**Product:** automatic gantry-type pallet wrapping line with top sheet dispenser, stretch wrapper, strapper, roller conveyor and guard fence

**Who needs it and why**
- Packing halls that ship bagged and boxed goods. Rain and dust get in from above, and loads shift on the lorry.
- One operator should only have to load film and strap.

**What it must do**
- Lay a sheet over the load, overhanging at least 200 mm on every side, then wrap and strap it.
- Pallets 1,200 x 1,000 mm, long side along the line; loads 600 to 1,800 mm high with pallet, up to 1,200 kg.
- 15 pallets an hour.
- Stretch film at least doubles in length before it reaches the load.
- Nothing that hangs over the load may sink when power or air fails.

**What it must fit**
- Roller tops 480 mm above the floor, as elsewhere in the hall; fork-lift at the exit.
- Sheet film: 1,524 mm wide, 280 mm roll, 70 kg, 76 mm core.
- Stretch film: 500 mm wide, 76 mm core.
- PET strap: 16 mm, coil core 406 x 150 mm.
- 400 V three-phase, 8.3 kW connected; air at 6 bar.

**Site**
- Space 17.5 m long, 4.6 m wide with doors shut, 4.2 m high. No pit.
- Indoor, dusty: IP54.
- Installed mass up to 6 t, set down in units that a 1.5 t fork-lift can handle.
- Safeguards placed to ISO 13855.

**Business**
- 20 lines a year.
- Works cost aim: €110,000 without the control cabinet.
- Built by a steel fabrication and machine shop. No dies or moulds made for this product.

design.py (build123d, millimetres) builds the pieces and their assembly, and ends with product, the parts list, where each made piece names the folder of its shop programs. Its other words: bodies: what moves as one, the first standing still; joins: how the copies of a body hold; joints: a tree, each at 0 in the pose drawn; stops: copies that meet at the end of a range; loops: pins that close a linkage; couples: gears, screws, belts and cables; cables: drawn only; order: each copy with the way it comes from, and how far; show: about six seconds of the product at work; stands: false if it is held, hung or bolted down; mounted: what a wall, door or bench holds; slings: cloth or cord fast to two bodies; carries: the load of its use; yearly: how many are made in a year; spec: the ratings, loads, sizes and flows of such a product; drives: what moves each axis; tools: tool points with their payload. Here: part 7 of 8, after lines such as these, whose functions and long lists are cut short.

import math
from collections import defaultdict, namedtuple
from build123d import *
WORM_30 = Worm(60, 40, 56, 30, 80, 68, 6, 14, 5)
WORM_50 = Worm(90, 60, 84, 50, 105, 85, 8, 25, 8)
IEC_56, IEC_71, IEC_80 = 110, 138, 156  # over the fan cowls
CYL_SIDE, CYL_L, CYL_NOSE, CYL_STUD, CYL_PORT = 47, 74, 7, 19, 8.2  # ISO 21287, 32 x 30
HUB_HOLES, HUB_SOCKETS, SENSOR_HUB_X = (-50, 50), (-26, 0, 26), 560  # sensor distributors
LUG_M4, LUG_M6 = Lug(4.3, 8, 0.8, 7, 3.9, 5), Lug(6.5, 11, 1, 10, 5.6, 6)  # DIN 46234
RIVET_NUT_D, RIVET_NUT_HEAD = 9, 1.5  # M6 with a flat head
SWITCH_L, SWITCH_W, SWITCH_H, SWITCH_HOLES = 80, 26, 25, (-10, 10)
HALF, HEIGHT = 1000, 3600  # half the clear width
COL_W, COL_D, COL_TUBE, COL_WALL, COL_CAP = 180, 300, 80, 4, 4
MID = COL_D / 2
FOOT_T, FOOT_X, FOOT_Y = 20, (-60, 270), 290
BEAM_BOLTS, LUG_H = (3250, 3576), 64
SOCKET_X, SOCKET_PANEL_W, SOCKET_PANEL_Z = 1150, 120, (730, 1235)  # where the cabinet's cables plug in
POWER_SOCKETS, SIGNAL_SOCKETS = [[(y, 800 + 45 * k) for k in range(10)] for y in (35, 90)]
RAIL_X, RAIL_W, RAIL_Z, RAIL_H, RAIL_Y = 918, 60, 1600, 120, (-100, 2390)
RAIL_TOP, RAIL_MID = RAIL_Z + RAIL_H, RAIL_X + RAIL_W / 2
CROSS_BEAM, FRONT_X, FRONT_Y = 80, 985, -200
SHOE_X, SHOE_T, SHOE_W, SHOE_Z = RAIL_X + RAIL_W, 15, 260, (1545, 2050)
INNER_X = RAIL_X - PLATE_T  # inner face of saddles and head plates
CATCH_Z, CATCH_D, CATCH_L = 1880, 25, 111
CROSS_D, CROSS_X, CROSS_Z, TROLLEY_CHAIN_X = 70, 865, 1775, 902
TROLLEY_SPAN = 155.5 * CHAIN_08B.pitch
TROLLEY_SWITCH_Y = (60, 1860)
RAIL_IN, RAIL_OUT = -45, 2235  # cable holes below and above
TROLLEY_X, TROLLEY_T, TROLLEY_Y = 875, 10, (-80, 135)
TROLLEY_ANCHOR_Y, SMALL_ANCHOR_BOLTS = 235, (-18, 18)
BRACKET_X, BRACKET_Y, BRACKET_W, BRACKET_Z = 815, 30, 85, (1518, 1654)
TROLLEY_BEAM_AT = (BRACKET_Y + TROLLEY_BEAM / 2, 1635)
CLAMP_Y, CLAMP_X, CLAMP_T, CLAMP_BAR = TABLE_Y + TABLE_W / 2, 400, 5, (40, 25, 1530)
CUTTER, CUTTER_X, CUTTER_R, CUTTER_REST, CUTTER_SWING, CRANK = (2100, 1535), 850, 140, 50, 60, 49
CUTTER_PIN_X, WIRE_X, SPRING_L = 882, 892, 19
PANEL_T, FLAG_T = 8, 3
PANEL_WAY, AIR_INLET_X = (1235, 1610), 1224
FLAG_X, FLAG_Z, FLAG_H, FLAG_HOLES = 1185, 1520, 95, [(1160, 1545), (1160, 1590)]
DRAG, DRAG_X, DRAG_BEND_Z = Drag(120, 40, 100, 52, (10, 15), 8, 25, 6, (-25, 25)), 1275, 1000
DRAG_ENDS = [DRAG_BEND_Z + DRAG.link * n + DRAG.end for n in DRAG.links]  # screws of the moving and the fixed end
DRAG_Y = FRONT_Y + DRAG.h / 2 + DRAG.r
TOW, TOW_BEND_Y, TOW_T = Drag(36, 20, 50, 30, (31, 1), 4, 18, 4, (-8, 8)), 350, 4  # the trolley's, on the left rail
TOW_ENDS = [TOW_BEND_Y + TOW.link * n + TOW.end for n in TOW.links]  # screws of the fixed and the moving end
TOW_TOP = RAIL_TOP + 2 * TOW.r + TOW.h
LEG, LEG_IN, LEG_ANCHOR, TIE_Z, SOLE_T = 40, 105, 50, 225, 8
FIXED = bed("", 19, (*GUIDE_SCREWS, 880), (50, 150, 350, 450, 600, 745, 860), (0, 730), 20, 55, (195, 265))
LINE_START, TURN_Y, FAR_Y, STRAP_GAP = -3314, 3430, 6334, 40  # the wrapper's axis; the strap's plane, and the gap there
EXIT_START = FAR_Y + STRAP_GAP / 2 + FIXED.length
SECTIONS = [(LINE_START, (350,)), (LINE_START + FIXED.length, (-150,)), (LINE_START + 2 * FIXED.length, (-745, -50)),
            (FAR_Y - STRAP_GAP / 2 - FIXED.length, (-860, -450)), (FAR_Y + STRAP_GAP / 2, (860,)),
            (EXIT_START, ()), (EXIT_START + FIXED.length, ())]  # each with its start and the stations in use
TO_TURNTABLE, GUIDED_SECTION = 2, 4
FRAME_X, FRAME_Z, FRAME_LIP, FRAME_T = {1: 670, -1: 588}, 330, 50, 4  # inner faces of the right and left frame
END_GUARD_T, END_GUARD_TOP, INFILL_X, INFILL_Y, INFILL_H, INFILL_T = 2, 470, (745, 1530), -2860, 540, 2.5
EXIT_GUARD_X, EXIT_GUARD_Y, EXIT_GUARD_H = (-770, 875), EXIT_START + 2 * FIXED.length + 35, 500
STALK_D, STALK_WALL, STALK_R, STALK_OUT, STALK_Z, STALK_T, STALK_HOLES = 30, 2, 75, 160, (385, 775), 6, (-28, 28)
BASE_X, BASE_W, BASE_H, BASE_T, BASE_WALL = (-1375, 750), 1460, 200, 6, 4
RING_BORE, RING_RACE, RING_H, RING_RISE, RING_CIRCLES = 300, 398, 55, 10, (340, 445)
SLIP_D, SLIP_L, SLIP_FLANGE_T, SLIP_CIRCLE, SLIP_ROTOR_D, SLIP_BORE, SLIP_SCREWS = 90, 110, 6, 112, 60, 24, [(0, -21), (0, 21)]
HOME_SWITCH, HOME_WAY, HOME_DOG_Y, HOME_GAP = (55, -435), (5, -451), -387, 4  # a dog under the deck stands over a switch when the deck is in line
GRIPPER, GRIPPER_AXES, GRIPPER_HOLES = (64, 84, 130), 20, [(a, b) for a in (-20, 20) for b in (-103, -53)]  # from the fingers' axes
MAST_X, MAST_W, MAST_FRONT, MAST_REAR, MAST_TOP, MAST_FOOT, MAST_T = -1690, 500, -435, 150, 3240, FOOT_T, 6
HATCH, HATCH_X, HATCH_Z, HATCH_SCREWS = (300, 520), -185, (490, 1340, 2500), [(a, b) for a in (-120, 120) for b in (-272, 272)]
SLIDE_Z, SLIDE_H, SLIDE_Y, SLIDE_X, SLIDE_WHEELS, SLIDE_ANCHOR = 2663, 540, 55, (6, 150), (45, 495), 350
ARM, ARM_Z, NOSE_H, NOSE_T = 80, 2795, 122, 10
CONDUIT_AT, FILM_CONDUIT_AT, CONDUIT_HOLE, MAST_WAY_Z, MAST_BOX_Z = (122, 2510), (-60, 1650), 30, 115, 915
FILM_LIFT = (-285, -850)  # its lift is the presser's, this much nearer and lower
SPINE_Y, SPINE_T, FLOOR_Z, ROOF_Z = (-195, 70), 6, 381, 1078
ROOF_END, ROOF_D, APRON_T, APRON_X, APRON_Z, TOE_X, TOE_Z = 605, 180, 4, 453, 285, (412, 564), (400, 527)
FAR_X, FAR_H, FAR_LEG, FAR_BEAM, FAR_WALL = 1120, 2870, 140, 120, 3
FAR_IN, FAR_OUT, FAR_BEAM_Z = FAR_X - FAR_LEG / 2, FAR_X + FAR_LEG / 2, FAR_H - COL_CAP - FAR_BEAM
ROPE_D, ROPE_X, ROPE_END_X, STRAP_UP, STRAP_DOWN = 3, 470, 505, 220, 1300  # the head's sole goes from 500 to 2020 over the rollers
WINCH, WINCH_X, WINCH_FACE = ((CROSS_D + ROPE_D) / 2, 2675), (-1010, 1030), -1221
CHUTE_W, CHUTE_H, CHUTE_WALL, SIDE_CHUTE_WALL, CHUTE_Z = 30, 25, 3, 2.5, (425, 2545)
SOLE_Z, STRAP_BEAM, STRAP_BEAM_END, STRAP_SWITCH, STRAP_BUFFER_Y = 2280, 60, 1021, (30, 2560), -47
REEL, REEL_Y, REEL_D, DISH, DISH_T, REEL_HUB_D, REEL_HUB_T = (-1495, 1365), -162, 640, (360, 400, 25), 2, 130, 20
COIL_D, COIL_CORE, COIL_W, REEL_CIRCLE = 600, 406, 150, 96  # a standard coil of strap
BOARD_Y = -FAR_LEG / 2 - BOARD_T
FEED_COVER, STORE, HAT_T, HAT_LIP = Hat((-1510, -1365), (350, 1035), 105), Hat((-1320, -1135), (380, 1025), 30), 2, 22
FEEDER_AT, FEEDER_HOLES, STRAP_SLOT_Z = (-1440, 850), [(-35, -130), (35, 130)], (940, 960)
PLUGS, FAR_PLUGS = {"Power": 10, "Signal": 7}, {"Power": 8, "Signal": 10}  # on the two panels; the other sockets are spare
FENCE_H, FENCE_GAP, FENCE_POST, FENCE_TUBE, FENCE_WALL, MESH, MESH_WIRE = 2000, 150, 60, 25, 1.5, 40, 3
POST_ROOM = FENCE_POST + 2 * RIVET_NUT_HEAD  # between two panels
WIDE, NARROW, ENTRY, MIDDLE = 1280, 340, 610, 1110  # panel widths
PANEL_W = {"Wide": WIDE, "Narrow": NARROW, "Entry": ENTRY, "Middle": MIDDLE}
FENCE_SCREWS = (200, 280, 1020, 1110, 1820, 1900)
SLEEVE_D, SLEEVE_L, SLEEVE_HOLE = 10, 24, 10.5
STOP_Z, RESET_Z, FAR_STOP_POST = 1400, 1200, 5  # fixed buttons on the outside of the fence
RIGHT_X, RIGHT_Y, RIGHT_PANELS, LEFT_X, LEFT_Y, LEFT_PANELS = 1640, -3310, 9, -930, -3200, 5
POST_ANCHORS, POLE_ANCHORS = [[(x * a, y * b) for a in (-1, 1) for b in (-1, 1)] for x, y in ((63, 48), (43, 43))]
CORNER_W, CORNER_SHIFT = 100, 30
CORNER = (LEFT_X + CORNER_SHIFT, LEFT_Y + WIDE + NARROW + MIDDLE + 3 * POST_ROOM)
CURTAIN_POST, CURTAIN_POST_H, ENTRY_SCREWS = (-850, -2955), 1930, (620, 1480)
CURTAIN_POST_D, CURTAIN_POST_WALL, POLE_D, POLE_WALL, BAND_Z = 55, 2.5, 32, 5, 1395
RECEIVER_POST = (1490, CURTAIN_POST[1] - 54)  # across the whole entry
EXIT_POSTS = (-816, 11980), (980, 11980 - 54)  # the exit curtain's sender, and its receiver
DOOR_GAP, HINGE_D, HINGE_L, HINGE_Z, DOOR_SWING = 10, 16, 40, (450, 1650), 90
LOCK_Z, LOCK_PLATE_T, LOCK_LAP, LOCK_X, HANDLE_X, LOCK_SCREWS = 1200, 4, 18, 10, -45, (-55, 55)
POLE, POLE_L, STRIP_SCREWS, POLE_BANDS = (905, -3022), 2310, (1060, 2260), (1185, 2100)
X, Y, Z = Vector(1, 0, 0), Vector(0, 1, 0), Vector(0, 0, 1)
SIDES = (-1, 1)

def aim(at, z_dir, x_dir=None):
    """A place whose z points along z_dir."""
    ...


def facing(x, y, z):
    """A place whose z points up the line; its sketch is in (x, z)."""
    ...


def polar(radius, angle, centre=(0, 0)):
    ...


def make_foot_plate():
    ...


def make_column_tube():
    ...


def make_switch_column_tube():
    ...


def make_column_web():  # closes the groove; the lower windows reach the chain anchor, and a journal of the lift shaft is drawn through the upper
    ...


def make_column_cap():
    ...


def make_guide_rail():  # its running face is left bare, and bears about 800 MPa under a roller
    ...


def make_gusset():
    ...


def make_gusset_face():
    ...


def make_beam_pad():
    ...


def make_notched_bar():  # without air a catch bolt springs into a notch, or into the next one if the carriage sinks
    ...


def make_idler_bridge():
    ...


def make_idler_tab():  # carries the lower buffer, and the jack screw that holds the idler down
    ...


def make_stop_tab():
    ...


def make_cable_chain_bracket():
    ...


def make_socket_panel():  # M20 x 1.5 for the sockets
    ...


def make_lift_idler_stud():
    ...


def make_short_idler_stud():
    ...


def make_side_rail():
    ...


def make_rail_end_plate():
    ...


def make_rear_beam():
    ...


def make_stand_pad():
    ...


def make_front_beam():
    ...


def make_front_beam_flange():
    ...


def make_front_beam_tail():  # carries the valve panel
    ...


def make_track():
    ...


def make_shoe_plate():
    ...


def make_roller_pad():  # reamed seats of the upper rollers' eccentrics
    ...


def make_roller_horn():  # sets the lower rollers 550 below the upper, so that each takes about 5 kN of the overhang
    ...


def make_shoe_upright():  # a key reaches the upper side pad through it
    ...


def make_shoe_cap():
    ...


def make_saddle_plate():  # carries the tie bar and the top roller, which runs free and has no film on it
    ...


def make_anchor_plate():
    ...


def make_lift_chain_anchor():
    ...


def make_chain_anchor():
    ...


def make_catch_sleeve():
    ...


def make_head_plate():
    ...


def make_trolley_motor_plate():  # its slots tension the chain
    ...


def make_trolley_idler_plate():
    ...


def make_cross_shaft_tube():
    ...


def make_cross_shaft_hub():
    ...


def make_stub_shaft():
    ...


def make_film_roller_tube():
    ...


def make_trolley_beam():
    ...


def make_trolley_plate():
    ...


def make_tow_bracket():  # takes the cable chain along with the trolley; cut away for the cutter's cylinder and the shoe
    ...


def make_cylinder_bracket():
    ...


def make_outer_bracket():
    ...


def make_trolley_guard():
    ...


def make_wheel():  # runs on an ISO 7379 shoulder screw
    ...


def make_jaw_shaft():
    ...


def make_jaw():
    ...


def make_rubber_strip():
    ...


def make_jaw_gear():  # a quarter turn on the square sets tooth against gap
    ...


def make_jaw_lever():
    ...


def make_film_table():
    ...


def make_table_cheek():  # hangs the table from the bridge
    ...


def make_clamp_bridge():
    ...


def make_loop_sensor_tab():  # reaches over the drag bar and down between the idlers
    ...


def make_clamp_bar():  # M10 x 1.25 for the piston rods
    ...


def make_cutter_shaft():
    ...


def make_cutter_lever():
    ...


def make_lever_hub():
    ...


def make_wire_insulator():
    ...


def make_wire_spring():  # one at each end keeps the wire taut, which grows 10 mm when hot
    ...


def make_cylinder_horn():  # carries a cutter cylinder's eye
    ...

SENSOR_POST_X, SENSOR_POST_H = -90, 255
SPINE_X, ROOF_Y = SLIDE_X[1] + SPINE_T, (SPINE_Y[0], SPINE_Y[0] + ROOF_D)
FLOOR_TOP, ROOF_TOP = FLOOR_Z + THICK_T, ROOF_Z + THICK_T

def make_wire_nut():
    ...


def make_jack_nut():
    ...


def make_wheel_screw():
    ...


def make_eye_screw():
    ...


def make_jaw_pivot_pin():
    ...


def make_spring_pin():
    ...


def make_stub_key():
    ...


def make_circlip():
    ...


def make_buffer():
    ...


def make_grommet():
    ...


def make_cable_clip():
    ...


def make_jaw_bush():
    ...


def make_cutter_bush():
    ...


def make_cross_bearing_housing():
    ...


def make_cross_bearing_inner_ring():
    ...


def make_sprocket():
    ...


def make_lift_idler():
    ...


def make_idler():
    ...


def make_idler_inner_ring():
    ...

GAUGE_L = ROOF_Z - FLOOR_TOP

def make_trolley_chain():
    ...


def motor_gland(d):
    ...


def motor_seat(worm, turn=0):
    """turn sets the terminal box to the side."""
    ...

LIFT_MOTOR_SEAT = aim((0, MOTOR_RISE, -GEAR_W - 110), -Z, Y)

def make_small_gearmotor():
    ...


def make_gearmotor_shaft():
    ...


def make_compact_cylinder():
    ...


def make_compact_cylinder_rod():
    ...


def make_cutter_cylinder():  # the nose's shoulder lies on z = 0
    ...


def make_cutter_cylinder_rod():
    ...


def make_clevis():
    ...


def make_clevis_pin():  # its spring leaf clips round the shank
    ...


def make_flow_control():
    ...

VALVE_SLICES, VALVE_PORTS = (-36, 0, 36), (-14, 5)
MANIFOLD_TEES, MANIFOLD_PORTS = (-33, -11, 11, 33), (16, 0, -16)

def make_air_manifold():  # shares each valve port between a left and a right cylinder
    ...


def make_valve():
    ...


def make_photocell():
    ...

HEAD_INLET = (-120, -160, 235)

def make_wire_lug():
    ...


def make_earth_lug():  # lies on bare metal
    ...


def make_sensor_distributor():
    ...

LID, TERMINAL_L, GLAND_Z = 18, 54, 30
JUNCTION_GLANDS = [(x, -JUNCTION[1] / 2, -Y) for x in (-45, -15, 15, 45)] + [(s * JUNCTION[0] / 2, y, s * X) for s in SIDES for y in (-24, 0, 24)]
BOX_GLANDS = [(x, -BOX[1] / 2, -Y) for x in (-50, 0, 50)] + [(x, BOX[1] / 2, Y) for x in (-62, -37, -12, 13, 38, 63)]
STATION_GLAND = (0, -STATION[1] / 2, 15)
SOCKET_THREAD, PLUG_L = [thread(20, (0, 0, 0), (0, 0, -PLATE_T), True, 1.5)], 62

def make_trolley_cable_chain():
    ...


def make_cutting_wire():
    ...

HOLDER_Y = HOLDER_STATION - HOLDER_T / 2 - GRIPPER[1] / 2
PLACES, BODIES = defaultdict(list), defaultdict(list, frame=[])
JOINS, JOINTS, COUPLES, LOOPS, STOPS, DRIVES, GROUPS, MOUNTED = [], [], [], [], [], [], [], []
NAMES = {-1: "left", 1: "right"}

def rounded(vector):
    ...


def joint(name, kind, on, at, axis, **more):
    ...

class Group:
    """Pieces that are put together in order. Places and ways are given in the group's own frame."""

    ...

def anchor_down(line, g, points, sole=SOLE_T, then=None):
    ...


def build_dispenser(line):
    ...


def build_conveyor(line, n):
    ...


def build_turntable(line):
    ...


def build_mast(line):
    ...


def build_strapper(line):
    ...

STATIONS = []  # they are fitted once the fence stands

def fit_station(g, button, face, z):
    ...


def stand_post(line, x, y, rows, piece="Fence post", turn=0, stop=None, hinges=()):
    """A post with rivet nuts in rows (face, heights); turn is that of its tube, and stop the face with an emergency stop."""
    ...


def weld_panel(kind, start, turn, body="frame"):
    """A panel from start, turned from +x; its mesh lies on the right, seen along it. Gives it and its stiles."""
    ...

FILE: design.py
def hang_panel(line, kind, start, turn, side=1):
    """A panel between two posts, from the post face at start; it goes in from the left (side 1)."""
    g, _ = weld_panel(kind, start, turn)
    heights = [z - FENCE_GAP for z in FENCE_SCREWS]
    ends = [(Vector(FENCE_WALL, 0, 0), X), (Vector(PANEL_W[kind] - FENCE_WALL, 0, 0), -X)]
    for seat, way in ends:
        g.fit("Panel sleeve", [aim(seat + Z * z, way) for z in heights], way, 30)
    line.add(g, g.way(Y * side), 80)
    for seat, way in ends:
        line.screws("Button screw", 6, 40, [g.point(*(seat + way * SLEEVE_L + Z * z)) for z in heights], g.way(way), then=g.way(Y * 80))


def build_curtain_stand(name, place):
    g = Group(name, at=place)
    MOUNTED.extend(g.fit("Pole foot", Pos()))
    post = g.fit("Curtain post", Pos(0, 0, SOLE_T), weld=MOUNTED[-1:])
    g.fit("Curtain strap", facing(CURTAIN_POST_D / 2, 2, ENTRY_SCREWS[0]), X, weld=post)
    if name == "sender stand":
        beside = Pos(*polar((CURTAIN_POST_D + POLE_D) / 2, 113), 400)
        pole = g.fit("Sensor pole", beside, Y, weld=post)
        g.fit("Pole plug", beside * Pos(0, 0, POLE_L), press=pole)
        g.fit("Post band", Pos(0, 0, BAND_Z) * Rot(0, 0, -15), Vector(*polar(1, -105)), clamp=post)
    g.fit("Curtain post plug", Pos(0, 0, CURTAIN_POST_H), press=post)
    g.unit([("Light curtain", None), *[("Light curtain cap", None, (0, 0, z)) for z in (910, -92)]], Pos(85.5, -2, ENTRY_SCREWS[0]), -Y)
    g.screws("Cap screw", 6, 12, [(85.5, 2, z) for z in ENTRY_SCREWS], Y)
    return g


def build_grid_stand():
    g = Group("light grid stand", at=Pos(*POLE))
    MOUNTED.extend(g.fit("Pole foot", Pos()))
    pole = g.fit("Sensor pole", Pos(0, 0, SOLE_T), weld=MOUNTED[-1:])
    g.fit("Pole plug", Pos(0, 0, SOLE_T + POLE_L), press=pole)
    g.fit("Pole band", [Pos(0, 0, z) * Rot(0, 0, 90) for z in POLE_BANDS], X, clamp=pole)
    g.fit("Height light grid", Pos(-POLE_D / 2 - 7.5, 0, STRIP_SCREWS[0] - 40), -X)
    g.screws("Cap screw", 5, 30, [(-POLE_D / 2 - 15, 0, z) for z in STRIP_SCREWS], -X)
    return g


def build_infill(piece, ends, y):
    g = Group(piece.lower() + " set", at=Pos(0, y))
    sheet = g.fit(piece, Pos(0, 0, SOLE_T))
    middles = [x - 45 * s for s, x in zip(SIDES, ends)]
    MOUNTED.extend(g.fit("Post foot", [Pos(x, 0) * Rot(0, 0, 90) for x in middles], -Z, weld=sheet))
    return g, [(x + b, a) for x in middles for a, b in POST_ANCHORS]


def run_fence(line, start, way, kinds, last, special=None):
    """Panels from a post that stands at start, with a post after each. last: the last post's further faces, piece, turn and stop."""
    posts, at, along = [], Vector(*start), round(math.degrees(math.atan2(way.Y, way.X)))
    for k, kind in enumerate(kinds):
        near, at = at, at + way * (PANEL_W[kind] + POST_ROOM)
        faces, *more = last if k == len(kinds) - 1 else ([way], *(special or {}).get(k, ("Fence post", along - 90)))
        posts.append(stand_post(line, at.X, at.Y, [(face, FENCE_SCREWS) for face in [-way, *faces]], *more))
        if near.X > 0 and way.Y:  # the mesh lies outside; beside the exit conveyor the panels go in from there
            hang_panel(line, kind, tuple(near + way * POST_ROOM / 2)[:2], along, -1 if near.X < RIGHT_X else 1)
        else:
            hang_panel(line, kind, tuple(near + way * POST_ROOM / 2 if way.X < 0 else at - way * POST_ROOM / 2)[:2], along if way.X < 0 else along + 180, -1)
    return posts, (at.X, at.Y)


def build_door(line, x, y, shut_post):
    """The door beyond the post at x, y, and its hinge post. It opens outward, and is locked while anything moves."""
    face, edge = x - FENCE_POST / 2, y + FENCE_POST / 2 + DOOR_GAP
    far = edge + ENTRY + DOOR_GAP + FENCE_POST / 2
    hinges = [Pos(face - HINGE_D / 2, edge + ENTRY + DOOR_GAP / 2, z) * Rot(0, 0, -90) for z in HINGE_Z]
    post = stand_post(line, x, far, [(X, FENCE_SCREWS)], turn=90, hinges=hinges)
    door, stiles = weld_panel("Entry", (face + FENCE_TUBE / 2, edge), 90, "door")
    g = door.seen_from(door.at.inverse())
    sockets = g.fit("Hinge socket", hinges, -X, weld=stiles[1:])
    lap, = g.fit("Lock plate", aim((face, edge, LOCK_Z), -X, -Y), -X, weld=stiles[:1])
    for group, piece, at in ((g, "Door handle", (face - LOCK_PLATE_T, edge - HANDLE_X, LOCK_Z)), (line, "Door lock", (face, y - LOCK_X, LOCK_Z))):
        group.fit(piece, aim(at, -X, -Y), -X)
        group.screws("Cap screw", 5, 30, [Vector(at) + (-SWITCH_H, 0, z) for z in LOCK_SCREWS], -X)
    line.add(door, [Z * 32, Y * -3.5, X * -200])
    joint("door", "hinge", "frame", hinges[0].position, -Z, range=[0, DOOR_SWING], holds_by="hand", lifts_off=True)
    STOPS.extend({"joint": "door", "at": at, "between": pair} for at, pair in ((0, [lap, shut_post]), (DOOR_SWING, [sockets[0], "Hinge pin-1"])))
    return post, (x, far)


def build_fence(line):
    infill, anchors = build_infill("Entry infill", INFILL_X, INFILL_Y)
    line.add(infill, [Z * 15, Vector(15, -110, 0), Z * 900])
    anchor_down(line, infill, anchors)
    grid = build_grid_stand()
    line.add(grid)
    anchor_down(line, grid, POLE_ANCHORS)
    half, tall = POST_ROOM / 2, FENCE_SCREWS
    posts = [stand_post(line, RIGHT_X, RIGHT_Y, [(-X, tall), (Y, tall)], "Angle post", stop=-Y), stand_post(line, RIGHT_X - ENTRY - POST_ROOM, RIGHT_Y, [(X, tall)], turn=90)]
    hang_panel(line, "Entry", (RIGHT_X - half, RIGHT_Y), 180, -1)
    at = RIGHT_X, RIGHT_Y
    for way, kinds, last, special in ((Y, ["Narrow"] + ["Wide"] * RIGHT_PANELS, ([-X], "Angle post", 90), {FAR_STOP_POST: ("Stop post", 0, X)}),
                                      (-X, ["Narrow"] * 2, ([Y], "Angle post", -90), None), (Y, ["Wide"] * 2, ([],), None)):
        run, at = run_fence(line, at, way, kinds, last, special)
        posts += run
    y, last_right = LEFT_Y, posts[-1]
    posts.append(stand_post(line, LEFT_X, y, [(Y, tall)], "Stop post", 180, -X))
    for kind, x, piece, rows in (("Wide", LEFT_X, "Fence post", [(-Y, tall), (Y, tall)]),
                                 ("Narrow", LEFT_X, "Fence post", [(-Y, tall), (Y, tall)]),
                                 ("Middle", CORNER[0], "Corner post", [(-Y, tall), (-X, tall)])):
        y += PANEL_W[kind] + POST_ROOM
        posts.append(stand_post(line, x, y, rows, piece))
        hang_panel(line, kind, (LEFT_X, y - half), -90)
    side = CORNER_W / 2 + RIVET_NUT_HEAD
    at = CORNER[0] - side - WIDE - half, y
    posts.append(stand_post(line, *at, [(X, tall), (Y, tall)], "Angle post", -90))
    hang_panel(line, "Wide", (CORNER[0] - side, y), 180)
    run, at = run_fence(line, at, Y, ["Wide"] * LEFT_PANELS, ([], "Stop post"))
    hinge_post, at = build_door(line, *at, f"Stop post-{len(PLACES['Stop post'])}")
    posts += run + [hinge_post]
    for way, kinds, last in ((X, ["Wide"], ([Y], "Angle post")), (Y, ["Wide"] * 3 + ["Entry"], ([], "Stop post", 180, -X))):
        run, at = run_fence(line, at, way, kinds, last)
        posts += run
    guard, anchors = build_infill("Exit guard", EXIT_GUARD_X, EXIT_GUARD_Y)
    line.add(guard, Y)
    anchor_down(line, guard, anchors, then=Z * 450)
    stands = [build_curtain_stand("sender stand", Pos(*CURTAIN_POST)), build_curtain_stand("receiver stand", Pos(*RECEIVER_POST) * Rot(0, 0, 180))]
    stands += [build_curtain_stand(f"exit {name} stand", Pos(*at) * Rot(0, 0, turn)) for name, at, turn in zip(("sender", "receiver"), EXIT_POSTS, (0, 180))]
    for g in posts:  # the floor is drilled through the feet once all stands in line
        anchor_down(line, g, POST_ANCHORS, then=Z * 900 if g is last_right else None)
    for stand in stands:
        line.add(stand)
        anchor_down(line, stand, POLE_ANCHORS)
    for place, *station in STATIONS:
        fit_station(line.seen_from(place), *station)


LINE = Group("line")
build_dispenser(LINE)
ROLLERS = [tube for section in range(len(SECTIONS)) for tube in build_conveyor(LINE, section)]
DECK_ROLLERS = build_turntable(LINE)
build_mast(LINE)
build_strapper(LINE)
build_fence(LINE)


# ================================================================ cables and hoses
CABLES = []  # the ties that hold them to the frames and the trunking on the floor are left off
SIGNAL, CONTROL, POWER, HEATER = (5, "#b9bdbb plastic"), (9, "#b9bdbb plastic"), (10, "black rubber"), (5, "black rubber")
GREY_HOSE, BLUE_HOSE, PINK_HOSE = (8, "#c6cbcb plastic"), (8, "#4a86c8 plastic"), (8, "#e8447a plastic")
EARTH, CONDUIT, SPACING = (4.5, "#8fb02a plastic"), (28, "black plastic"), 10.5
COLUMN_RUN_X, FRAME_RUN_X = HALF + COL_W + 7, FRAME_X[1] + 25
ROPE, STRAP, STRAP_HOSE = (ROPE_D, "steel"), (0.8, "#2f7d4f plastic"), (24, "black plastic")
CROSSING_Y = LINE_START + 2 * FIXED.length - 55  # cables cross the line between the feet of two sections
FAR_CROSSING_Y = {-1: TURN_Y + BASE_W / 2 + 80, 1: FAR_Y + 330}  # and on their way to the far socket panel, before and behind it
GUARD_BOX, MAST_BOX = 1, 2  # among the junction boxes; the first is on the right foot


def cable(kind, *way):
    """A cable that rounds the corners of way. A name is the body of what follows; a dict changes only its coordinates."""
    (d, finish), body, corners = kind, "frame", []
    for item in way:
        if isinstance(item, str):
            body = item
        else:
            corners.append((body, Vector(*[item.get(k, v) for k, v in zip("xyz", corners[-1][1])]) if isinstance(item, dict) else Vector(item)))
    through = []
    for k, ((start_body, start), (end_body, end)) in enumerate(zip(corners, corners[1:])):
        heading, bend = (end - start).normalized(), min(8 * d, (end - start).length / 2)
        start, end = start + heading * bend * (k > 0), end - heading * bend * (k < len(corners) - 2)
        through.append([start_body, rounded(start), rounded(heading)])
        if (end - start).length > 2:
            through.append([end_body, rounded(end), rounded(heading)])
    CABLES.append({"d": d, "finish": finish, "through": through})


def coil(x, y, z, radius, start, sweep, pitch=8):
    """The corners of a loop about an axis along y; angles are seen from the front."""
    angles = [start + math.copysign(60 * k, sweep) for k in range(abs(sweep) // 60 + 1)]
    corners = [polar(radius / math.cos(math.pi / 6), angle, (x, z)) for angle in angles]
    return [(a, y + pitch * k / 6, b) for k, (a, b) in enumerate(corners)]


def lead(place, at, way, length=40):
    """A cable's end and its first corner."""
    return [(place * Pos(Vector(at) + way * k)).position for k in (0, length)]


def gland(box, k, length=60, piece="Junction box", glands=JUNCTION_GLANDS):
    """From a box's terminals out through its gland k."""
    x, y, way = glands[k]
    inside = abs(y) - TERMINAL_L / 2 if way.Y else 16
    return lead(PLACES[piece][box], Vector(x, y, GLAND_Z) - way * inside, way, inside + length)


def carriage_gland(k, length=45):
    return gland(0, k, length, "Carriage box", BOX_GLANDS)


def motor_lead(place, d, length=70):
    return lead(place, motor_gland(d), X, length)


def port(n, length=30, piece="Flow control"):
    return lead(PLACES[piece][n], (10, 0, 14), X, 13.5 + length)


def plug(kind, k, length=65):
    """From plug k on the socket panel outward."""
    return lead(PLACES[kind + " plug"][k], (0, 0, PLUG_L - 4), Z, length)


def from_floor(kind, k):
    """From the trunking behind the right column up to a plug; every cable has a lane of its own."""
    lane = k + 6 * (kind == "Signal")
    end = plug(kind, k, 70 + 11 * lane)
    return [{"y": CROSSING_Y + POWER[0] * lane}, {"x": end[1].X}, {"y": end[1].Y}, *end[::-1]]


def far_plug(kind, k):
    """Into plug k of the far socket panel, from above or below."""
    lane = k + FAR_PLUGS["Power"] * (kind == "Signal")
    end = plug(kind, k + PLUGS[kind], 70 + 11 * lane)
    return [{"x": end[1].X}, {"y": end[1].Y}, *end[::-1]]


def from_far_floor(kind, k, side=-1):
    return [{"y": FAR_CROSSING_Y[side] + POWER[0] * (k + FAR_PLUGS["Power"] * (kind == "Signal"))}, *far_plug(kind, k)]


def socket(box, k=None, length=25):
    """A distributor's socket k, or its trunk connector."""
    place = PLACES["Sensor distributor"][box]
    return lead(place, (68, 0, 13), X, length) if k is None else lead(place, (HUB_SOCKETS[k], 0, SWITCH_H + 4), Z, length)


def manifold_port(tee, k, length=40):
    return lead(PLACES["Air manifold"][0], (MANIFOLD_TEES[tee], MANIFOLD_PORTS[k], SWITCH_H + 10), Z, length)


def lug_lead(place, lug=LUG_M6, length=45):
    return lead(place, (lug.neck + lug.length - 1, 0, lug.barrel / 2), X, length)


def reed_switches(place, side=-1, length=12):
    return lead(place, (side * (CYL_SIDE / 2 - 4), 0, -CYL_L / 2 - 12), side * X, length)


def switch_lead(n, tail=False):
    return lead(PLACES["Travel switch"][n], (-22 if tail else SWITCH_L - 22, 0, SWITCH_H / 2), -X if tail else X, 30)


def through_chain(slot, top=FLAG_Z + FLAG_H + 25):
    """Up the column's outside and through the cable chain; slots run from 0 to 5."""
    x, arch = DRAG_X + (-40, -27, -14, 16, 42, 29)[slot], DRAG_ENDS[1] + 110 + 13 * slot
    bend = [(x, *polar(DRAG.r / math.cos(math.pi / 12), -15 - 30 * k, (DRAG_Y, DRAG_BEND_Z))) for k in range(6)]
    return [{"z": arch}, (x, DRAG_Y + DRAG.r, arch), *bend, "carriage", (x, DRAG_Y - DRAG.r, top)]


def through_rail(i, j, s=1, rise=90):
    """Into a side rail from below, and out of its top at the rear; i and j run from -1 to 1."""
    x, y, z = s * (RAIL_MID + SPACING * i), RAIL_IN + SPACING * j, RAIL_Z - 45 + SPACING * i
    return [(s * (HALF + 50), y, z), {"x": x}, {"z": RAIL_Z + RAIL_H / 2 - SPACING * j}, {"y": RAIL_OUT + SPACING * j}, {"z": RAIL_TOP + rise + SPACING * i}]


def along_front_beam(lane):
    """From before the valve panel onto the front beam; lane 0 runs through the clips."""
    return [{"x": HALF + 70}, {"z": RAIL_TOP + 6, "x": HALF + 20}, {"y": FRONT_Y + CROSS_BEAM - 20 - 13 * lane}]


def up_column(k):
    y = COL_D - 15 - 13 * k
    return [{"y": y}, (COLUMN_RUN_X, y, SOCKET_PANEL_Z[1] + 120)]


def wire_portal():
    over_flag = {"x": FLAG_X - 50}
    cable(SIGNAL, *switch_lead(2, True), *coil(1040, -22, 795, 60, 30, 360, -7), (1075, -45, 700), (1040, -65, 560), *coil(955, -85, 470, 46, -30, -300, 7), (960, -70, 400), *gland(0, 5, 35)[::-1])
    cable(SIGNAL, *switch_lead(3), *coil(1215, -22, 2725, 55, 90, -120), (COLUMN_RUN_X, 30, 2560), {"z": 700}, (COLUMN_RUN_X + 35, -20, 500), *gland(0, 9, 40)[::-1])
    end = plug("Signal", 0)
    cable(CONTROL, *gland(0, 2, 50), (COLUMN_RUN_X + 15, -60, 110), (end[1].X, 100, 110), {"y": end[1].Y}, *end[::-1])
    cable(POWER, *plug("Power", 9), *up_column(0), {"z": HEIGHT + 200}, *motor_lead(PLACES["Lift gearmotor"][0] * LIFT_MOTOR_SEAT, IEC_80)[::-1])
    cable(CONTROL, *plug("Signal", 6, 50), {"z": POWER_SOCKETS[5][1] + 20}, *up_column(6), *through_chain(0, PANEL_WAY[1]), {"y": FRONT_Y - PANEL_T - 39}, *carriage_gland(7)[::-1])
    cable(POWER, *plug("Power", 8), *up_column(1), *through_chain(1), {"y": -100}, over_flag, *through_rail(1, 0), {"x": 1125}, (1125, 2080, 1715),
          *motor_lead(PLACES["Travel gearmotor"][0] * motor_seat(WORM_50), IEC_71)[::-1])
    cable(POWER, *plug("Power", 7), *up_column(2), *through_chain(2), {"y": -88}, over_flag, *through_rail(0, 0), {"x": -760}, {"z": TOW_TOP + 70},
          *motor_lead(PLACES["Unwind gearmotor"][0] * motor_seat(WORM_30), IEC_56)[::-1])
    for s, lug in zip(SIDES, PLACES["Wire lug"]):  # one lead to each end of the cutting wire
        x = s * (WIRE_X - 3)
        chain = [{"x": v[0] + 3 * s, "y": v[1], "z": v[2]} if isinstance(v, tuple) else v for v in through_chain(3)]
        cable(HEATER, *plug("Power", 6, 65 + 3 * s), *up_column(3.5 + s / 4), *chain, {"y": -74 + 3 * s}, over_flag, *through_rail(-1, -s), {"x": x},
              {"z": RAIL_TOP - 30}, {"y": CUTTER[0] + 35}, {"z": CUTTER[1] - 55}, "cutter", *lug_lead(lug, LUG_M4, 50)[::-1])
    inlet = lead(PLACES["Air inlet valve"][0], (10, -28, 12), -Y)
    regulator = PLACES["Air regulator"][0]
    cable(PINK_HOSE, inlet[0], *through_chain(4), {"x": DRAG_X + 58, "z": RAIL_TOP + 60}, {"y": FRONT_Y - PANEL_T - 35}, *lead(regulator, (18, 0, 35), X, 30)[::-1])


def wire_carriage():
    island, regulator = PLACES["Valve island"][0], PLACES["Air regulator"][0]
    cable(PINK_HOSE, "carriage", *lead(regulator, (-18, 0, 35), -X, 22), (1235, -250, 1625), *lead(island, (0, -30, 14), -Y, 55)[::-1])
    cable(SIGNAL, "carriage", *carriage_gland(3), *lead(island, (-55, -30, 14), -Y)[::-1])
    cable(SIGNAL, "carriage", *carriage_gland(1, 42), *coil(1268, -240, 1225, 46, 190, 180), (1330, -240, 1330), {"z": 1600}, *lead(regulator, (25, -20, 14), -Y)[::-1])

    def from_valve(valve, k):
        """The hoses hang in loops before the panel, and leave under its tail."""
        start, out = lead(island, (VALVE_SLICES[valve], VALVE_PORTS[k], 64), Z, 28 + 10 * k)
        low = RAIL_Z + 14 - 9 * valve
        return ["carriage", start, out, {"x": out.X + 55, "z": low + 45}, {"x": out.X, "z": low}, {"x": HALF + 90 - 10 * k}, {"y": RAIL_IN - 25, "z": low - 45}]

    for k in (0, 1):
        for valve, tee, lane in ((2, 2 + k, -1), (1, k, 1)):  # clamp and cutter valve to the manifold
            feed = manifold_port(tee, 0)[0]
            cable(GREY_HOSE, *from_valve(valve, k), *through_rail(k, lane), {"x": feed.X}, {"y": feed.Y}, feed)
        for n, s in enumerate(SIDES):
            clamp, cutter = port(2 + 2 * n + k), port(6 + 2 * n + k)
            cable(GREY_HOSE, "carriage", manifold_port(2 + k, 1 + n)[0], {"z": RAIL_TOP + 12 * k}, {"x": clamp[1].X, "y": clamp[1].Y}, *clamp[::-1])
            cable(GREY_HOSE, "carriage", manifold_port(k, 1 + n)[0], {"z": cutter[1].Z + 20}, {"x": s * 250, "y": cutter[1].Y}, f"{NAMES[s]} cutter cylinder", *cutter[::-1])
    left, right = [port(n, piece="Quick exhaust valve") for n in range(2)]
    cable(BLUE_HOSE, *from_valve(0, 0), {"x": 845}, {"z": right[1].Z}, {"y": right[1].Y}, *right[::-1])
    cable(BLUE_HOSE, *from_valve(0, 1)[:5], *along_front_beam(2), {"x": -845}, {"z": left[1].Z}, {"y": left[1].Y}, *left[::-1])
    behind = [{"x": HALF + 70}, {"y": RAIL_IN - 30}]
    near, far = [lead(place, (-16, -SWITCH_W / 2, 12), -Y) for place in PLACES["Travel switch"][:2]]
    eye, trunk = lead(PLACES["Loop sensor"][0], (-14, 13, 16), Vector(-1, 1, 0).normalized(), 26), socket(1)
    cable(SIGNAL, "carriage", *carriage_gland(4, 85), *behind, *through_rail(-1, 0), {"x": 730}, {"y": CLAMP_Y}, {"z": trunk[1].Z}, *trunk[::-1])
    cable(SIGNAL, "carriage", *socket(1, 0), *reed_switches(PLACES["Compact cylinder"][2])[::-1])
    cable(SIGNAL, "carriage", *socket(1, 1, 90), "right cutter cylinder", *lead(PLACES["Cutter cylinder"][1], (0, -11, -50), -Y)[::-1])
    cable(SIGNAL, "carriage", *socket(1, 2, 100), {"x": eye[1].X, "y": eye[1].Y}, *eye[::-1])
    cable(SIGNAL, "carriage", *carriage_gland(0, 65), {"x": HALF + 95}, {"z": RAIL_Z - 20}, {"y": RAIL_IN - 45}, {"x": 820}, {"z": CATCH_Z + 55}, {"y": MID - 20}, {"x": INNER_X - 30, "z": CATCH_Z + 28},
          *reed_switches(PLACES["Catch cylinder"][1], length=9)[::-1])
    reeds = reed_switches(PLACES["Catch cylinder"][0], length=22)
    cable(SIGNAL, "carriage", *carriage_gland(2, 80), {"x": HALF + 85}, {"z": RAIL_Z + 30}, *along_front_beam(3), {"x": -820}, {"z": reeds[1].Z}, {"y": MID - 20}, *reeds[::-1])
    cable(SIGNAL, "carriage", *carriage_gland(5, 78), *behind, {"x": near[1].X}, *near[::-1])
    cable(SIGNAL, "carriage", *carriage_gland(6, 71), *behind, {"x": RAIL_X + 8, "z": RAIL_Z - 38}, {"y": 110}, {"y": 200, "z": RAIL_Z - 3},
          {"y": TROLLEY_SWITCH_Y[1] - 160}, *far[::-1])


def wire_trolley():
    valve, high = PLACES["Solenoid valve"][0], RAIL_TOP - 40
    eye = lead(PLACES["Photocell"][0], (19, 0, 16), X, 50)

    def to_trolley(i):
        """Down the left rail, back through the trolley's cable chain, and over the tow bracket to the trolley's beam"""
        x, middle = -RAIL_MID - 7 * i, (TOW_BEND_Y, (RAIL_TOP + TOW_TOP) / 2)
        bend = [(x, *polar(TOW.r / math.cos(math.pi / 12), -105 - 30 * k, middle)) for k in range(6)]
        rail = [{"x": -HALF - 50}, {"z": RAIL_Z - 45 + SPACING * i}, *through_rail(i, 0, -1, 55), {"x": -SHOE_X + 5 * i, "y": RAIL_OUT - 70}, {"y": TROLLEY_SPAN, "z": RAIL_TOP + TOW.h / 2}]
        turn = [(x, TOW_ENDS[1] + 55, TOW_TOP - TOW.h / 2), {"x": 10 * i - TROLLEY_CHAIN_X + 5, "z": TOW_TOP + 35}, {"y": TROLLEY_ANCHOR_Y, "z": TOW_TOP + 12}]
        return [*rail, (x, TOW_ENDS[0] + 80, RAIL_TOP + TOW.h / 2), *bend, "trolley", *turn, {"x": 6 * i - 845}, {"z": high}, {"y": TROLLEY_BEAM_AT[0] + 30 - 6 * i}]

    cable(BLUE_HOSE, "carriage", *lead(PLACES["Valve island"][0], (-71, 12, 14), -X, 38), *along_front_beam(1)[1:], *to_trolley(-1),
          {"x": BRACKET_X - 60}, *lead(valve, (0, 25, 12), Y, 108)[::-1])
    cable(SIGNAL, "carriage", *carriage_gland(8, 70), *along_front_beam(0), *to_trolley(1), *socket(0, length=60)[::-1])
    cable(SIGNAL, "trolley", *socket(0, 2), {"x": -BRACKET_X + 110}, {"x": eye[1].X, "y": eye[1].Y}, *eye[::-1])
    cable(SIGNAL, "trolley", *socket(0, 1, 30), {"x": BRACKET_X - 20}, *lead(valve, (44, 33, 16), Y, 111)[::-1])
    cable(SIGNAL, "trolley", *socket(0, 0, 20), {"x": 0}, (45, -12, high), *lead(PLACES["Compact cylinder"][0], (0, 19.5, -CYL_L / 2), Y, 25)[::-1])
    cable(BLUE_HOSE, "trolley", *lead(valve, (-16, 25, 12), Y, 75), {"x": 160}, *coil(15, -108, 1572, 64, 90, 360, 30), *port(0, 18)[::-1])
    cable(PINK_HOSE, "trolley", *lead(valve, (16, 25, 12), Y, 86), {"x": 160}, (80, -70, high), *coil(18, -80, 1570, 70, 0, -120, -30), *port(1, 18)[::-1])


def wire_conveyors():
    for n, place in enumerate(PLACES["Conveyor gearmotor"][:-1]):
        start = motor_lead(place * motor_seat(WORM_50, 90), IEC_80)
        down = [*start, {"x": start[0].X - 100}, {"z": 5}]
        if n == len(SECTIONS) - 1:
            cable(POWER, *down, *from_far_floor("Power", 0, 1))
        else:  # the last of them stays under its section until the fence steps back
            cable(POWER, *down, *[{"y": EXIT_START + 500}] * (start[0].Y > EXIT_START), {"x": FRAME_RUN_X + 145 + 12 * n}, *from_floor("Power", n))
    for n, (place, k) in enumerate(zip(PLACES["Pallet photocell"][2:-2], (6, 4, 0, 1, 4, 5, 1))):
        x, y, z = place.position
        down = [*lead(place, (66, -30, 18), X, 25), *coil(x + 95, y - 38, z - 55, 46, 30, -480, 6), (x, y - 19, z - 90), {"z": STALK_Z[0]}, {"x": FRAME_RUN_X + 40 + 6 * n, "z": FRAME_Z}]
        end = gland(0 if n < 4 else MAST_BOX, k, 50 + 8 * (n == 5))
        if n < 2:
            cable(SIGNAL, *down, {"y": end[1].Y}, *end[::-1])
        elif n < 4:
            cable(SIGNAL, *down, {"y": y - 70, "z": 3}, {"x": COLUMN_RUN_X + 90 + 6 * n}, {"y": 40}, (COLUMN_RUN_X + 6 * n, -95, 100), *end[::-1])
        elif n < 6:
            cable(SIGNAL, *down, {"y": y + 90, "z": 3}, {"x": end[1].X}, {"y": end[1].Y + 130}, {"y": end[1].Y, "z": 150}, *end[::-1])
        else:
            cable(SIGNAL, *down, {"x": FRAME_RUN_X + 225, "z": 3}, *from_floor("Signal", k))
    receiver = lead(PLACES["Light curtain cap"][3], (0, -38, 0), -Z, 120)
    for n, place in enumerate(PLACES["Pallet photocell"][:2]):  # the muting pair, to the entry curtain's receiver
        x, y, z = place.position
        start = lead(place, (66, -30, 18), X, 25)
        cable(SIGNAL, *start, (x + 25, y + 28, z - 90), {"z": STALK_Z[0]}, {"x": INFILL_X[0] - 15, "z": FRAME_Z}, {"y": INFILL_Y - 85 - 6 * n}, {"z": 12}, {"x": receiver[1].X}, *receiver[::-1])
    receiver = lead(PLACES["Light curtain cap"][7], (0, -38, 0), -Z, 120)
    for n, place in enumerate(PLACES["Pallet photocell"][-2:]):  # and the exit's pair, to its receiver
        x, y, z = place.position
        start = lead(place, (66, -30, 18), X, 25)
        cable(SIGNAL, *start, (x - 25, y - 28, z - 90), {"z": STALK_Z[0]}, {"x": -FRAME_X[-1] - 70 - 6 * n, "z": FRAME_Z}, {"z": 3}, {"y": receiver[1].Y + 6 * n}, {"x": receiver[1].X}, *receiver[::-1])

def wire_mast():
    rear = TURN_Y + MAST_REAR

    def out_of_mast(slot):
        """Down inside and out through the grommet; slots run from 0 to 5."""
        x, z = polar(12, 60 * slot, (MAST_X + HATCH_X, MAST_WAY_Z))
        return [{"x": MAST_X - 300 - 12 * slot}, {"z": z}, {"x": x, "y": rear - 75}, {"y": rear + 50}]

    def to_floor(kind, k):
        return [{"y": rear + 130}, {"y": rear + 230, "z": 5}, *from_far_floor(kind, k)]

    cable(CONTROL, *gland(MAST_BOX, 3), {"z": MAST_WAY_Z + 60}, *to_floor("Signal", 0))
    for place, slot, k in zip(PLACES["Mast gearmotor"], (0, 2), (5, 3)):
        cable(POWER, *motor_lead(place * motor_seat(WORM_50), IEC_71), *out_of_mast(slot), *to_floor("Power", k))
    for n, (place, k) in enumerate(zip(PLACES["Travel switch"][5:], (7, 8, 6, 9))):  # down the face, and round the mast's foot
        start, end = lead(place, (SWITCH_L - 22, 0, SWITCH_H / 2), X, 30), gland(MAST_BOX, k, 42 + 8 * n)
        cable(SIGNAL, *start, (MAST_X + 3, start[0].Y - 17 - 5 * (n % 2), start[1].Z - 70), {"z": 50 + 6 * n}, {"x": MAST_X + 20, "y": rear + 30}, {"x": end[1].X}, *end[::-1])
    way_in, slide_end = Vector(MAST_X, TURN_Y + CONDUIT_AT[0], CONDUIT_AT[1]), Vector(MAST_X + 90, TURN_Y + SLIDE_Y + TROLLEY_T + 14, ARM_Z)
    cable(CONDUIT, way_in, {"x": MAST_X + 350}, {"z": 1700}, {"x": slide_end.X, "y": slide_end.Y}, "presser", slide_end)
    out = out_of_mast(1)
    cable(SIGNAL, way_in, out[0], {"y": TURN_Y, "z": CONDUIT_AT[1] - 300}, *out[1:], *gland(MAST_BOX, 1)[::-1])
    top = ARM_Z + ARM + 3
    cable(SIGNAL, "presser", *lead(PLACES["Rod photocell"][0], (22, 0, 12), X, 35), {"x": SENSOR_POST_X - 55}, *coil(-205, TURN_Y + 15, top + 135, 55, 100, 420), {"z": top}, {"x": slide_end.X + 160},
          (slide_end.X + 80, slide_end.Y, top), {"x": slide_end.X}, slide_end)

    # The film carriage's three cables hang in one conduit
    way_in = Vector(MAST_X + FILM_CONDUIT_AT[0], TURN_Y + MAST_FRONT, FILM_CONDUIT_AT[1])
    slide_end = Vector(MAST_X + SPINE_X + 14, TURN_Y + FILM_LIFT[0] + SPINE_Y[0] - APRON_T - 14, ROOF_Z - 20)
    cable(CONDUIT, way_in, {"y": way_in.Y - 160}, {"z": 620}, {"x": slide_end.X, "y": slide_end.Y}, "film carriage", slide_end)
    motor = motor_lead(PLACES["Stretch gearmotor"][0] * motor_seat(WORM_50), IEC_71, 90)
    eye, gauge = lead(PLACES["Photocell"][1], (0, 16, 12), Y, 120), lead(PLACES["Gauge roller axle"][0], (0, -7, GAUGE_L / 2 - 4), -Y, 80)
    for kind, socket_kind, k, slot, dx, start in ((POWER, "Power", 4, 4, -6, motor), (SIGNAL, "Signal", 2, 3, 2, eye), (SIGNAL, "Signal", 3, 5, 8, gauge + [{"z": ROOF_TOP + 40}])):
        cable(kind, "film carriage", *start, {"x": slide_end.X + dx, "y": slide_end.Y}, slide_end + X * dx)
        cable(kind, way_in + X * dx, {"y": way_in.Y + 60}, *out_of_mast(slot), *to_floor(socket_kind, k))
    inlet, regulator = PLACES["Air inlet valve"][1], PLACES["Air regulator"][1]
    into = lead(regulator, (18, 0, 35), X, 45)
    cable(PINK_HOSE, *lead(inlet, (10, -28, 12), -Y), {"x": into[1].X, "y": into[1].Y}, *into[::-1])
    end = gland(MAST_BOX, 2, 100)
    cable(SIGNAL, *lead(regulator, (25, -20, 14), -Y), {"z": end[1].Z}, *end[::-1])
    below = lead(PLACES["Slip ring"][0], (-15, 0, -SLIP_L), -Z, BASE_H - BASE_T - SLIP_L - 4)
    cable(BLUE_HOSE, *lead(regulator, (-18, 0, 35), -X, 45), {"z": 200}, {"y": rear + 230, "z": 4}, {"y": FAR_CROSSING_Y[-1] - 15}, {"x": below[1].X}, *below[::-1])


def wire_turntable():
    """Power, signals and air reach the deck through the slip ring"""
    for kind, socket_kind, k, x in ((POWER, "Power", 1, 15), (CONTROL, "Signal", 1, 0)):
        cable(kind, *lead(PLACES["Slip ring"][0], (x, 0, -SLIP_L), -Z, BASE_H - BASE_T - SLIP_L - 5), *from_far_floor(socket_kind, k))
    cable(POWER, *motor_lead(PLACES["Conveyor gearmotor"][-1] * motor_seat(WORM_50, 90), IEC_80, 52), *from_far_floor("Power", 2))
    home, end = lead(PLACES["Travel switch"][4], (HOME_WAY[1] - HOME_SWITCH[1], SWITCH_W / 2, 12), Y, HOME_SWITCH[0] - SWITCH_W / 2 - HOME_WAY[0]), gland(0, 3)
    cable(SIGNAL, *home, {"z": 3}, {"y": TURN_Y - BASE_W / 2 - 140}, {"x": COLUMN_RUN_X + 114}, {"y": 40}, (COLUMN_RUN_X + 24, -95, 100), *end[::-1])

    def from_rotor(x, y, z):
        return ["turntable", (x, TURN_Y + y, BASE_H + RING_H - 28), {"z": z}]

    def under_frame(k):
        return [{"x": 100 - FRAME_X[-1], "y": TURN_Y + HOLDER_Y - 75 - 10 * k}, {"x": 30 - FRAME_X[-1], "z": FRAME_Z - 25}]

    motor = motor_lead(PLACES["Travel gearmotor"][1] * motor_seat(WORM_50), IEC_71, 62)
    cable(POWER, *from_rotor(6, 0, motor[1].Z), *motor[::-1])
    valve, elbows = PLACES["Solenoid valve"][1], len(PLACES["Flow control"]) - 2
    for k, (kind, at, end) in enumerate(((BLUE_HOSE, (-5, 4.5), lead(valve, (0, 25, 12), Y, 36)), (SIGNAL, (-6, -4), lead(valve, (44, 33, 16), Y, 22)),
                                         (SIGNAL, (-1, -8.5), lead(PLACES["Film gripper"][0], (0, 4 - GRIPPER[1] / 2, -70), -Y, 30)))):
        cable(kind, *from_rotor(*at, FRAME_Z + 30), *under_frame(k), {"x": end[1].X}, {"z": end[1].Z}, *end[::-1])
    for k, kind in enumerate((BLUE_HOSE, PINK_HOSE)):
        cable(kind, "turntable", *lead(valve, (32 * k - 16, 25, 12), Y, 60 - 8 * k), *port(elbows + k, 40)[::-1])


def wire_strapper():
    for s in SIDES:  # nine turns lie on the tube, and three of them always stay
        r, turns = WINCH[0] / math.cos(math.pi / 8), 9
        wraps = [(s * (ROPE_X + ROPE_D * k / 8), *polar(r, 157.5 - 45 * k, (FAR_Y + WINCH[0], WINCH[1]))) for k in range(8 * turns + 2)]
        fall = [(s * ROPE_X, FAR_Y, WINCH[1] + r * math.sin(math.pi / 8)), "press beam", (s * ROPE_X, FAR_Y, SOLE_Z + CHUTE_H + STRAP_BEAM + LUG_H)]
        cable(ROPE, "winch", (s * ROPE_END_X, FAR_Y + WINCH[0], WINCH[1] + CROSS_D / 2 - 4), {"z": WINCH[1] + r + ROPE_D}, *wraps[:0:-1], "frame", *fall)
    outside, front = -FAR_OUT - 6, FAR_Y - FAR_LEG / 2
    cable(POWER, *motor_lead(PLACES["Winch gearmotor"][0] * motor_seat(WORM_50, 90), IEC_80), {"z": 2170}, {"x": outside, "y": FAR_Y + 45}, {"z": 1450}, *far_plug("Power", 6))
    head, arch = PLACES["Strapping head"][0], SOLE_Z + HEAD_INLET[2] + 150
    cable(POWER, "press beam", *lead(head, (-HEAD_INLET[0], *HEAD_INLET[1:]), Z, 175), "frame", (-FAR_X + 40, front - 20, arch + 25), {"z": 1950}, {"x": outside - 20, "z": 1850},
          {"y": FAR_Y + 30, "z": 1750}, {"z": 1400}, *far_plug("Power", 7))
    mouth = Vector(STORE.x[1] - 17, FAR_Y + BOARD_Y - STORE.deep / 2, STORE.z[1])
    cable(STRAP_HOSE, mouth, {"z": arch}, "press beam", *lead(head, HEAD_INLET, Z, 150)[::-1])
    feeder = PLACES["Strap feeder"][0]
    into = lead(feeder, (0, 115, 60), Y, 70)
    cable(STRAP, (REEL[0], FAR_Y + REEL_Y, REEL[1] - COIL_D / 2), {"x": into[1].X}, into[0])
    slot = (FAR_Y + BOARD_Y - 12, sum(STRAP_SLOT_Z) / 2)
    cable(STRAP, (FEEDER_AT[0] + 62, *slot), {"x": STORE.x[0] + 60}, {"z": STORE.z[0] + 40}, {"x": mouth.X, "y": mouth.Y}, mouth)
    cable(SIGNAL, *switch_lead(9, True), {"z": 1500}, {"y": FAR_Y + FAR_LEG / 2 + 20, "z": 1400}, *far_plug("Signal", 4))
    cable(SIGNAL, *lead(feeder, (0, -100, 62), -Y), {"z": 3}, {"y": FAR_Y}, *far_plug("Signal", 5))


def wire_guards():
    def to_box(k, lane):
        end = gland(GUARD_BOX, k, 50)
        return [{"z": 12}, {"x": -FRAME_X[-1] - 120 - 6 * lane}, {"y": MID + FOOT_Y + 25 + 6 * lane, "z": 3}, {"x": end[1].X}, {"z": 150}, *end[::-1]]

    trunk = gland(GUARD_BOX, 5, 50)
    cable(CONTROL, *trunk, {"z": 150}, {"y": MID + FOOT_Y + 60, "z": 5}, *from_floor("Signal", 2))
    operator, reset, far, left, at_exit = [lead(place, Vector(STATION_GLAND) - Y * 14, -Y) for place in PLACES["Stop station"]]
    for k, start in enumerate((operator, reset, far)):  # down the post, and along the fence
        cable(SIGNAL, *start, {"x": RIGHT_X + 50 + 6 * k, "z": start[1].Z - 50}, {"z": 90}, {"x": RIGHT_X + 115 + 6 * k, "z": 3}, *from_floor("Signal", 3 + k))
    cable(SIGNAL, *left, {"x": LEFT_X - 36, "z": left[1].Z - 50}, {"z": 60}, {"y": LEFT_Y + 120}, *to_box(8, 8))
    cable(SIGNAL, *lead(PLACES["Height light grid"][0], (0, 0, 0), -Z), {"x": POLE[0] - POLE_D / 2 - 4, "z": STRIP_SCREWS[0] - 200}, *to_box(0, 0))
    cable(SIGNAL, lead(PLACES["Light curtain cap"][1], (0, -25, 0), -Z)[0], *to_box(1, 1))
    cable(SIGNAL, *lead(PLACES["Light curtain cap"][3], (0, -25, 0), -Z, 150), {"y": INFILL_Y - 97, "z": 150}, *to_box(6, 6))
    cable(SIGNAL, *lead(PLACES["Signal tower base"][0], (0, 24, 22), Y, 30), {"y": CORNER[1] + FENCE_POST / 2 + 4, "z": FENCE_H - 100}, *to_box(4, 4))
    lock = lead(PLACES["Door lock"][0], (0, -70, 5), -Y)
    cable(SIGNAL, *lock, {"z": 100}, {"y": lock[0].Y - 110, "z": 60}, {"x": lock[0].X + 200, "z": 3}, *far_plug("Signal", 6))
    lane = -FRAME_X[-1] - 125  # between the conveyor's feet and the fence's
    sender, receiver = [lead(place, (0, -25, 0), -Z)[0] for place in PLACES["Light curtain cap"][5::2]]
    cable(SIGNAL, sender, {"z": 3}, *from_far_floor("Signal", 7, 1))
    cable(SIGNAL, receiver, {"z": 3}, {"x": lane}, *from_far_floor("Signal", 8, 1))
    cable(SIGNAL, *at_exit, {"z": 100}, {"y": at_exit[0].Y - 130, "z": 60}, {"x": lane - 30, "z": 3}, *from_far_floor("Signal", 9, 1))


def wire_earths():
    """Each column, the carriage, the conveyor's sections, the turntable's base and the mast have a bond of their own"""
    left, right, for_carriage, for_conveyor, panel, *feet, base, mast, for_base = [lug_lead(place) for place in PLACES["Earth lug"]]
    for start, box in ((left, GUARD_BOX), (right, 0)):
        end = gland(box, 7, 45)
        cable(EARTH, *start, {"z": end[1].Z}, end[0])
    cable(EARTH, *for_carriage, {"x": COLUMN_RUN_X + 50}, *up_column(5), *through_chain(5, DRAG_ENDS[0] + 40), *panel[::-1])
    cable(EARTH, *mast, *gland(MAST_BOX, 0)[::-1])
    cable(EARTH, *base, {"y": FAR_CROSSING_Y[-1] - 30, "z": 3}, {"x": -FAR_OUT - 45}, {"y": for_base[1].Y}, {"z": 300}, *for_base[::-1])
    cable(EARTH, feet.pop(5)[0], {"x": for_conveyor[1].X}, {"y": for_conveyor[1].Y, "z": 150}, *for_conveyor[::-1])
    for n, (start, end) in enumerate(zip(feet[::2], feet[1::2])):
        round_base = [(BASE_X[1] + 190, point[1].Y, point[1].Z) for point in (start, end)]
        cable(EARTH, start[0], *(round_base if n == TO_TURNTABLE else (start[1], end[1])), end[0])


wire_portal()
wire_carriage()
wire_trolley()
wire_conveyors()
wire_mast()
wire_turntable()
wire_strapper()
wire_guards()
wire_earths()


def copies(piece, shape):
    return [place * shape for place in PLACES[piece]]


if __name__ == "__main__":
    assembly = Compound(children=[
        *copies("Column web", make_column_web()),  # Column web
        *copies("Notched bar", make_notched_bar()),  # Notched bar
        *copies("Column tube", make_column_tube()),  # Column tube
        *copies("Guide rail", make_guide_rail()),  # Guide rail
        *copies("Beam pad", make_beam_pad()),  # Beam pad
        *copies("Column cap", make_column_cap()),  # Column cap
        *copies("Foot plate", make_foot_plate()),  # Foot plate
        *copies("Gusset", make_gusset()),  # Gusset
        *copies("Gusset face", make_gusset_face()),  # Gusset face
        *copies("Idler bridge", make_idler_bridge()),  # Idler bridge
        *copies("Idler tab", make_idler_tab()),  # Idler tab
        *copies("Lift idler stud", make_lift_idler_stud()),  # Lift idler stud
        *copies("Lift idler inner ring", make_idler_inner_ring()),  # Lift idler inner ring
        *copies("Lift idler", make_lift_idler()),  # Lift idler
        *copies("Circlip", make_circlip()),  # Circlip
        *copies("Jack nut", make_jack_nut()),  # Jack nut
        *copies("Buffer", make_buffer()),  # Buffer
        *copies("Earth lug", make_earth_lug()),  # Earth lug
        *copies("Switch column tube", make_switch_column_tube()),  # Switch column tube
        *copies("Cable chain bracket", make_cable_chain_bracket()),  # Cable chain bracket
        *copies("Socket panel", make_socket_panel()),  # Socket panel
        *copies("Rear beam", make_rear_beam()),  # Rear beam
        *copies("Cylinder horn", make_cylinder_horn()),  # Cylinder horn
        *copies("Stand pad", make_stand_pad()),  # Stand pad
        *copies("Film table", make_film_table()),  # Film table
        *copies("Table cheek", make_table_cheek()),  # Table cheek
        *copies("Clamp bridge", make_clamp_bridge()),  # Clamp bridge
        *copies("Loop sensor tab", make_loop_sensor_tab()),  # Loop sensor tab
        *copies("Head plate", make_head_plate()),  # Head plate
        *copies("Side rail", make_side_rail()),  # Side rail
        *copies("Rail end plate", make_rail_end_plate()),  # Rail end plate
        *copies("Track", make_track()),  # Track
        *copies("Track stop", make_stop_tab()),  # Track stop
        *copies("Shoe upright", make_shoe_upright()),  # Shoe upright
        *copies("Shoe cap", make_shoe_cap()),  # Shoe cap
        *copies("Shoe plate", make_shoe_plate()),  # Shoe plate
        *copies("Saddle plate", make_saddle_plate()),  # Saddle plate
        *copies("Roller horn", make_roller_horn()),  # Roller horn
        *copies("Roller pad", make_roller_pad()),  # Roller pad
        *copies("Anchor plate", make_anchor_plate()),  # Anchor plate
        *copies("Lift chain anchor", make_lift_chain_anchor()),  # Lift chain anchor
        *copies("Trolley idler plate", make_trolley_idler_plate()),  # Trolley idler plate
        *copies("Catch sleeve", make_catch_sleeve()),  # Catch sleeve
        *copies("Trolley motor plate", make_trolley_motor_plate()),  # Trolley motor plate
        *copies("Grommet", make_grommet()),  # Grommet
        *copies("Trolley beam", make_trolley_beam()),  # Trolley beam
        *copies("Trolley plate", make_trolley_plate()),  # Trolley plate
        *copies("Cylinder bracket", make_cylinder_bracket()),  # Cylinder bracket
        *copies("Outer bracket", make_outer_bracket()),  # Outer bracket
        *copies("Trolley guard", make_trolley_guard()),  # Trolley guard
        *copies("Compact cylinder", make_compact_cylinder()),  # Compact cylinder
        *copies("Compact cylinder rod", make_compact_cylinder_rod()),  # Compact cylinder rod
        *copies("Flow control", make_flow_control()),  # Flow control
        *copies("Clevis", make_clevis()),  # Clevis
        *copies("Jaw shaft", make_jaw_shaft()),  # Jaw shaft
        *copies("Jaw lever", make_jaw_lever()),  # Jaw lever
        *copies("Jaw", make_jaw()),  # Jaw
        *copies("Rubber strip", make_rubber_strip()),  # Rubber strip
        *copies("Jaw gear", make_jaw_gear()),  # Jaw gear
        *copies("Jaw bush", make_jaw_bush()),  # Jaw bush
        *copies("Jaw pivot pin", make_jaw_pivot_pin()),  # Jaw pivot pin
        *copies("Clevis pin", make_clevis_pin()),  # Clevis pin
        *copies("Photocell", make_photocell()),  # Photocell
        *copies("Solenoid valve", make_valve()),  # Solenoid valve
        *copies("Sensor distributor", make_sensor_distributor()),  # Sensor distributor
        *copies("Wheel", make_wheel()),  # Wheel
        *copies("Wheel screw", make_wheel_screw()),  # Wheel screw
        *copies("Front beam", make_front_beam()),  # Front beam
        *copies("Front beam flange", make_front_beam_flange()),  # Front beam flange
        *copies("Front beam tail", make_front_beam_tail()),  # Front beam tail
        *copies("Cable clip", make_cable_clip()),  # Cable clip
        *copies("Cross shaft tube", make_cross_shaft_tube()),  # Cross shaft tube
        *copies("Cross shaft hub", make_cross_shaft_hub()),  # Cross shaft hub
        *copies("Sprocket", make_sprocket()),  # Sprocket
        *copies("Stub shaft", make_stub_shaft()),  # Stub shaft
        *copies("Stub key", make_stub_key()),  # Stub key
        *copies("Spring pin", make_spring_pin()),  # Spring pin
        *copies("Cross bearing housing", make_cross_bearing_housing()),  # Cross bearing housing
        *copies("Cross bearing inner ring", make_cross_bearing_inner_ring()),  # Cross bearing inner ring
        *copies("Travel gearmotor", make_small_gearmotor()),  # Travel gearmotor
        *copies("Travel gearmotor shaft", make_gearmotor_shaft()),  # Travel gearmotor shaft
        *copies("Short idler stud", make_short_idler_stud()),  # Short idler stud
        *copies("Idler inner ring", make_idler_inner_ring()),  # Idler inner ring
        *copies("Idler", make_idler()),  # Idler
        *copies("Chain anchor", make_chain_anchor()),  # Chain anchor
        *copies("Tow bracket", make_tow_bracket()),  # Tow bracket
        *copies("Trolley chain", make_trolley_chain()),  # Trolley chain
        *copies("Trolley cable chain", make_trolley_cable_chain()),  # Trolley cable chain
        *copies("Clamp bar", make_clamp_bar()),  # Clamp bar
        *copies("Air manifold", make_air_manifold()),  # Air manifold
        *copies("Cutter cylinder", make_cutter_cylinder()),  # Cutter cylinder
        *copies("Cutter cylinder rod", make_cutter_cylinder_rod()),  # Cutter cylinder rod
        *copies("Eye screw", make_eye_screw()),  # Eye screw
        *copies("Cutter bush", make_cutter_bush()),  # Cutter bush
        *copies("Cutter lever", make_cutter_lever()),  # Cutter lever
        *copies("Lever hub", make_lever_hub()),  # Lever hub
        *copies("Wire insulator", make_wire_insulator()),  # Wire insulator
        *copies("Cutter shaft", make_cutter_shaft()),  # Cutter shaft
        *copies("Cutting wire", make_cutting_wire()),  # Cutting wire
        *copies("Wire spring", make_wire_spring()),  # Wire spring
        *copies("Wire nut", make_wire_nut()),  # Wire nut
        *copies("Wire lug", make_wire_lug()),  # Wire lug
        *copies("Film roller tube", make_film_roller_tube()),  # Film roller tube
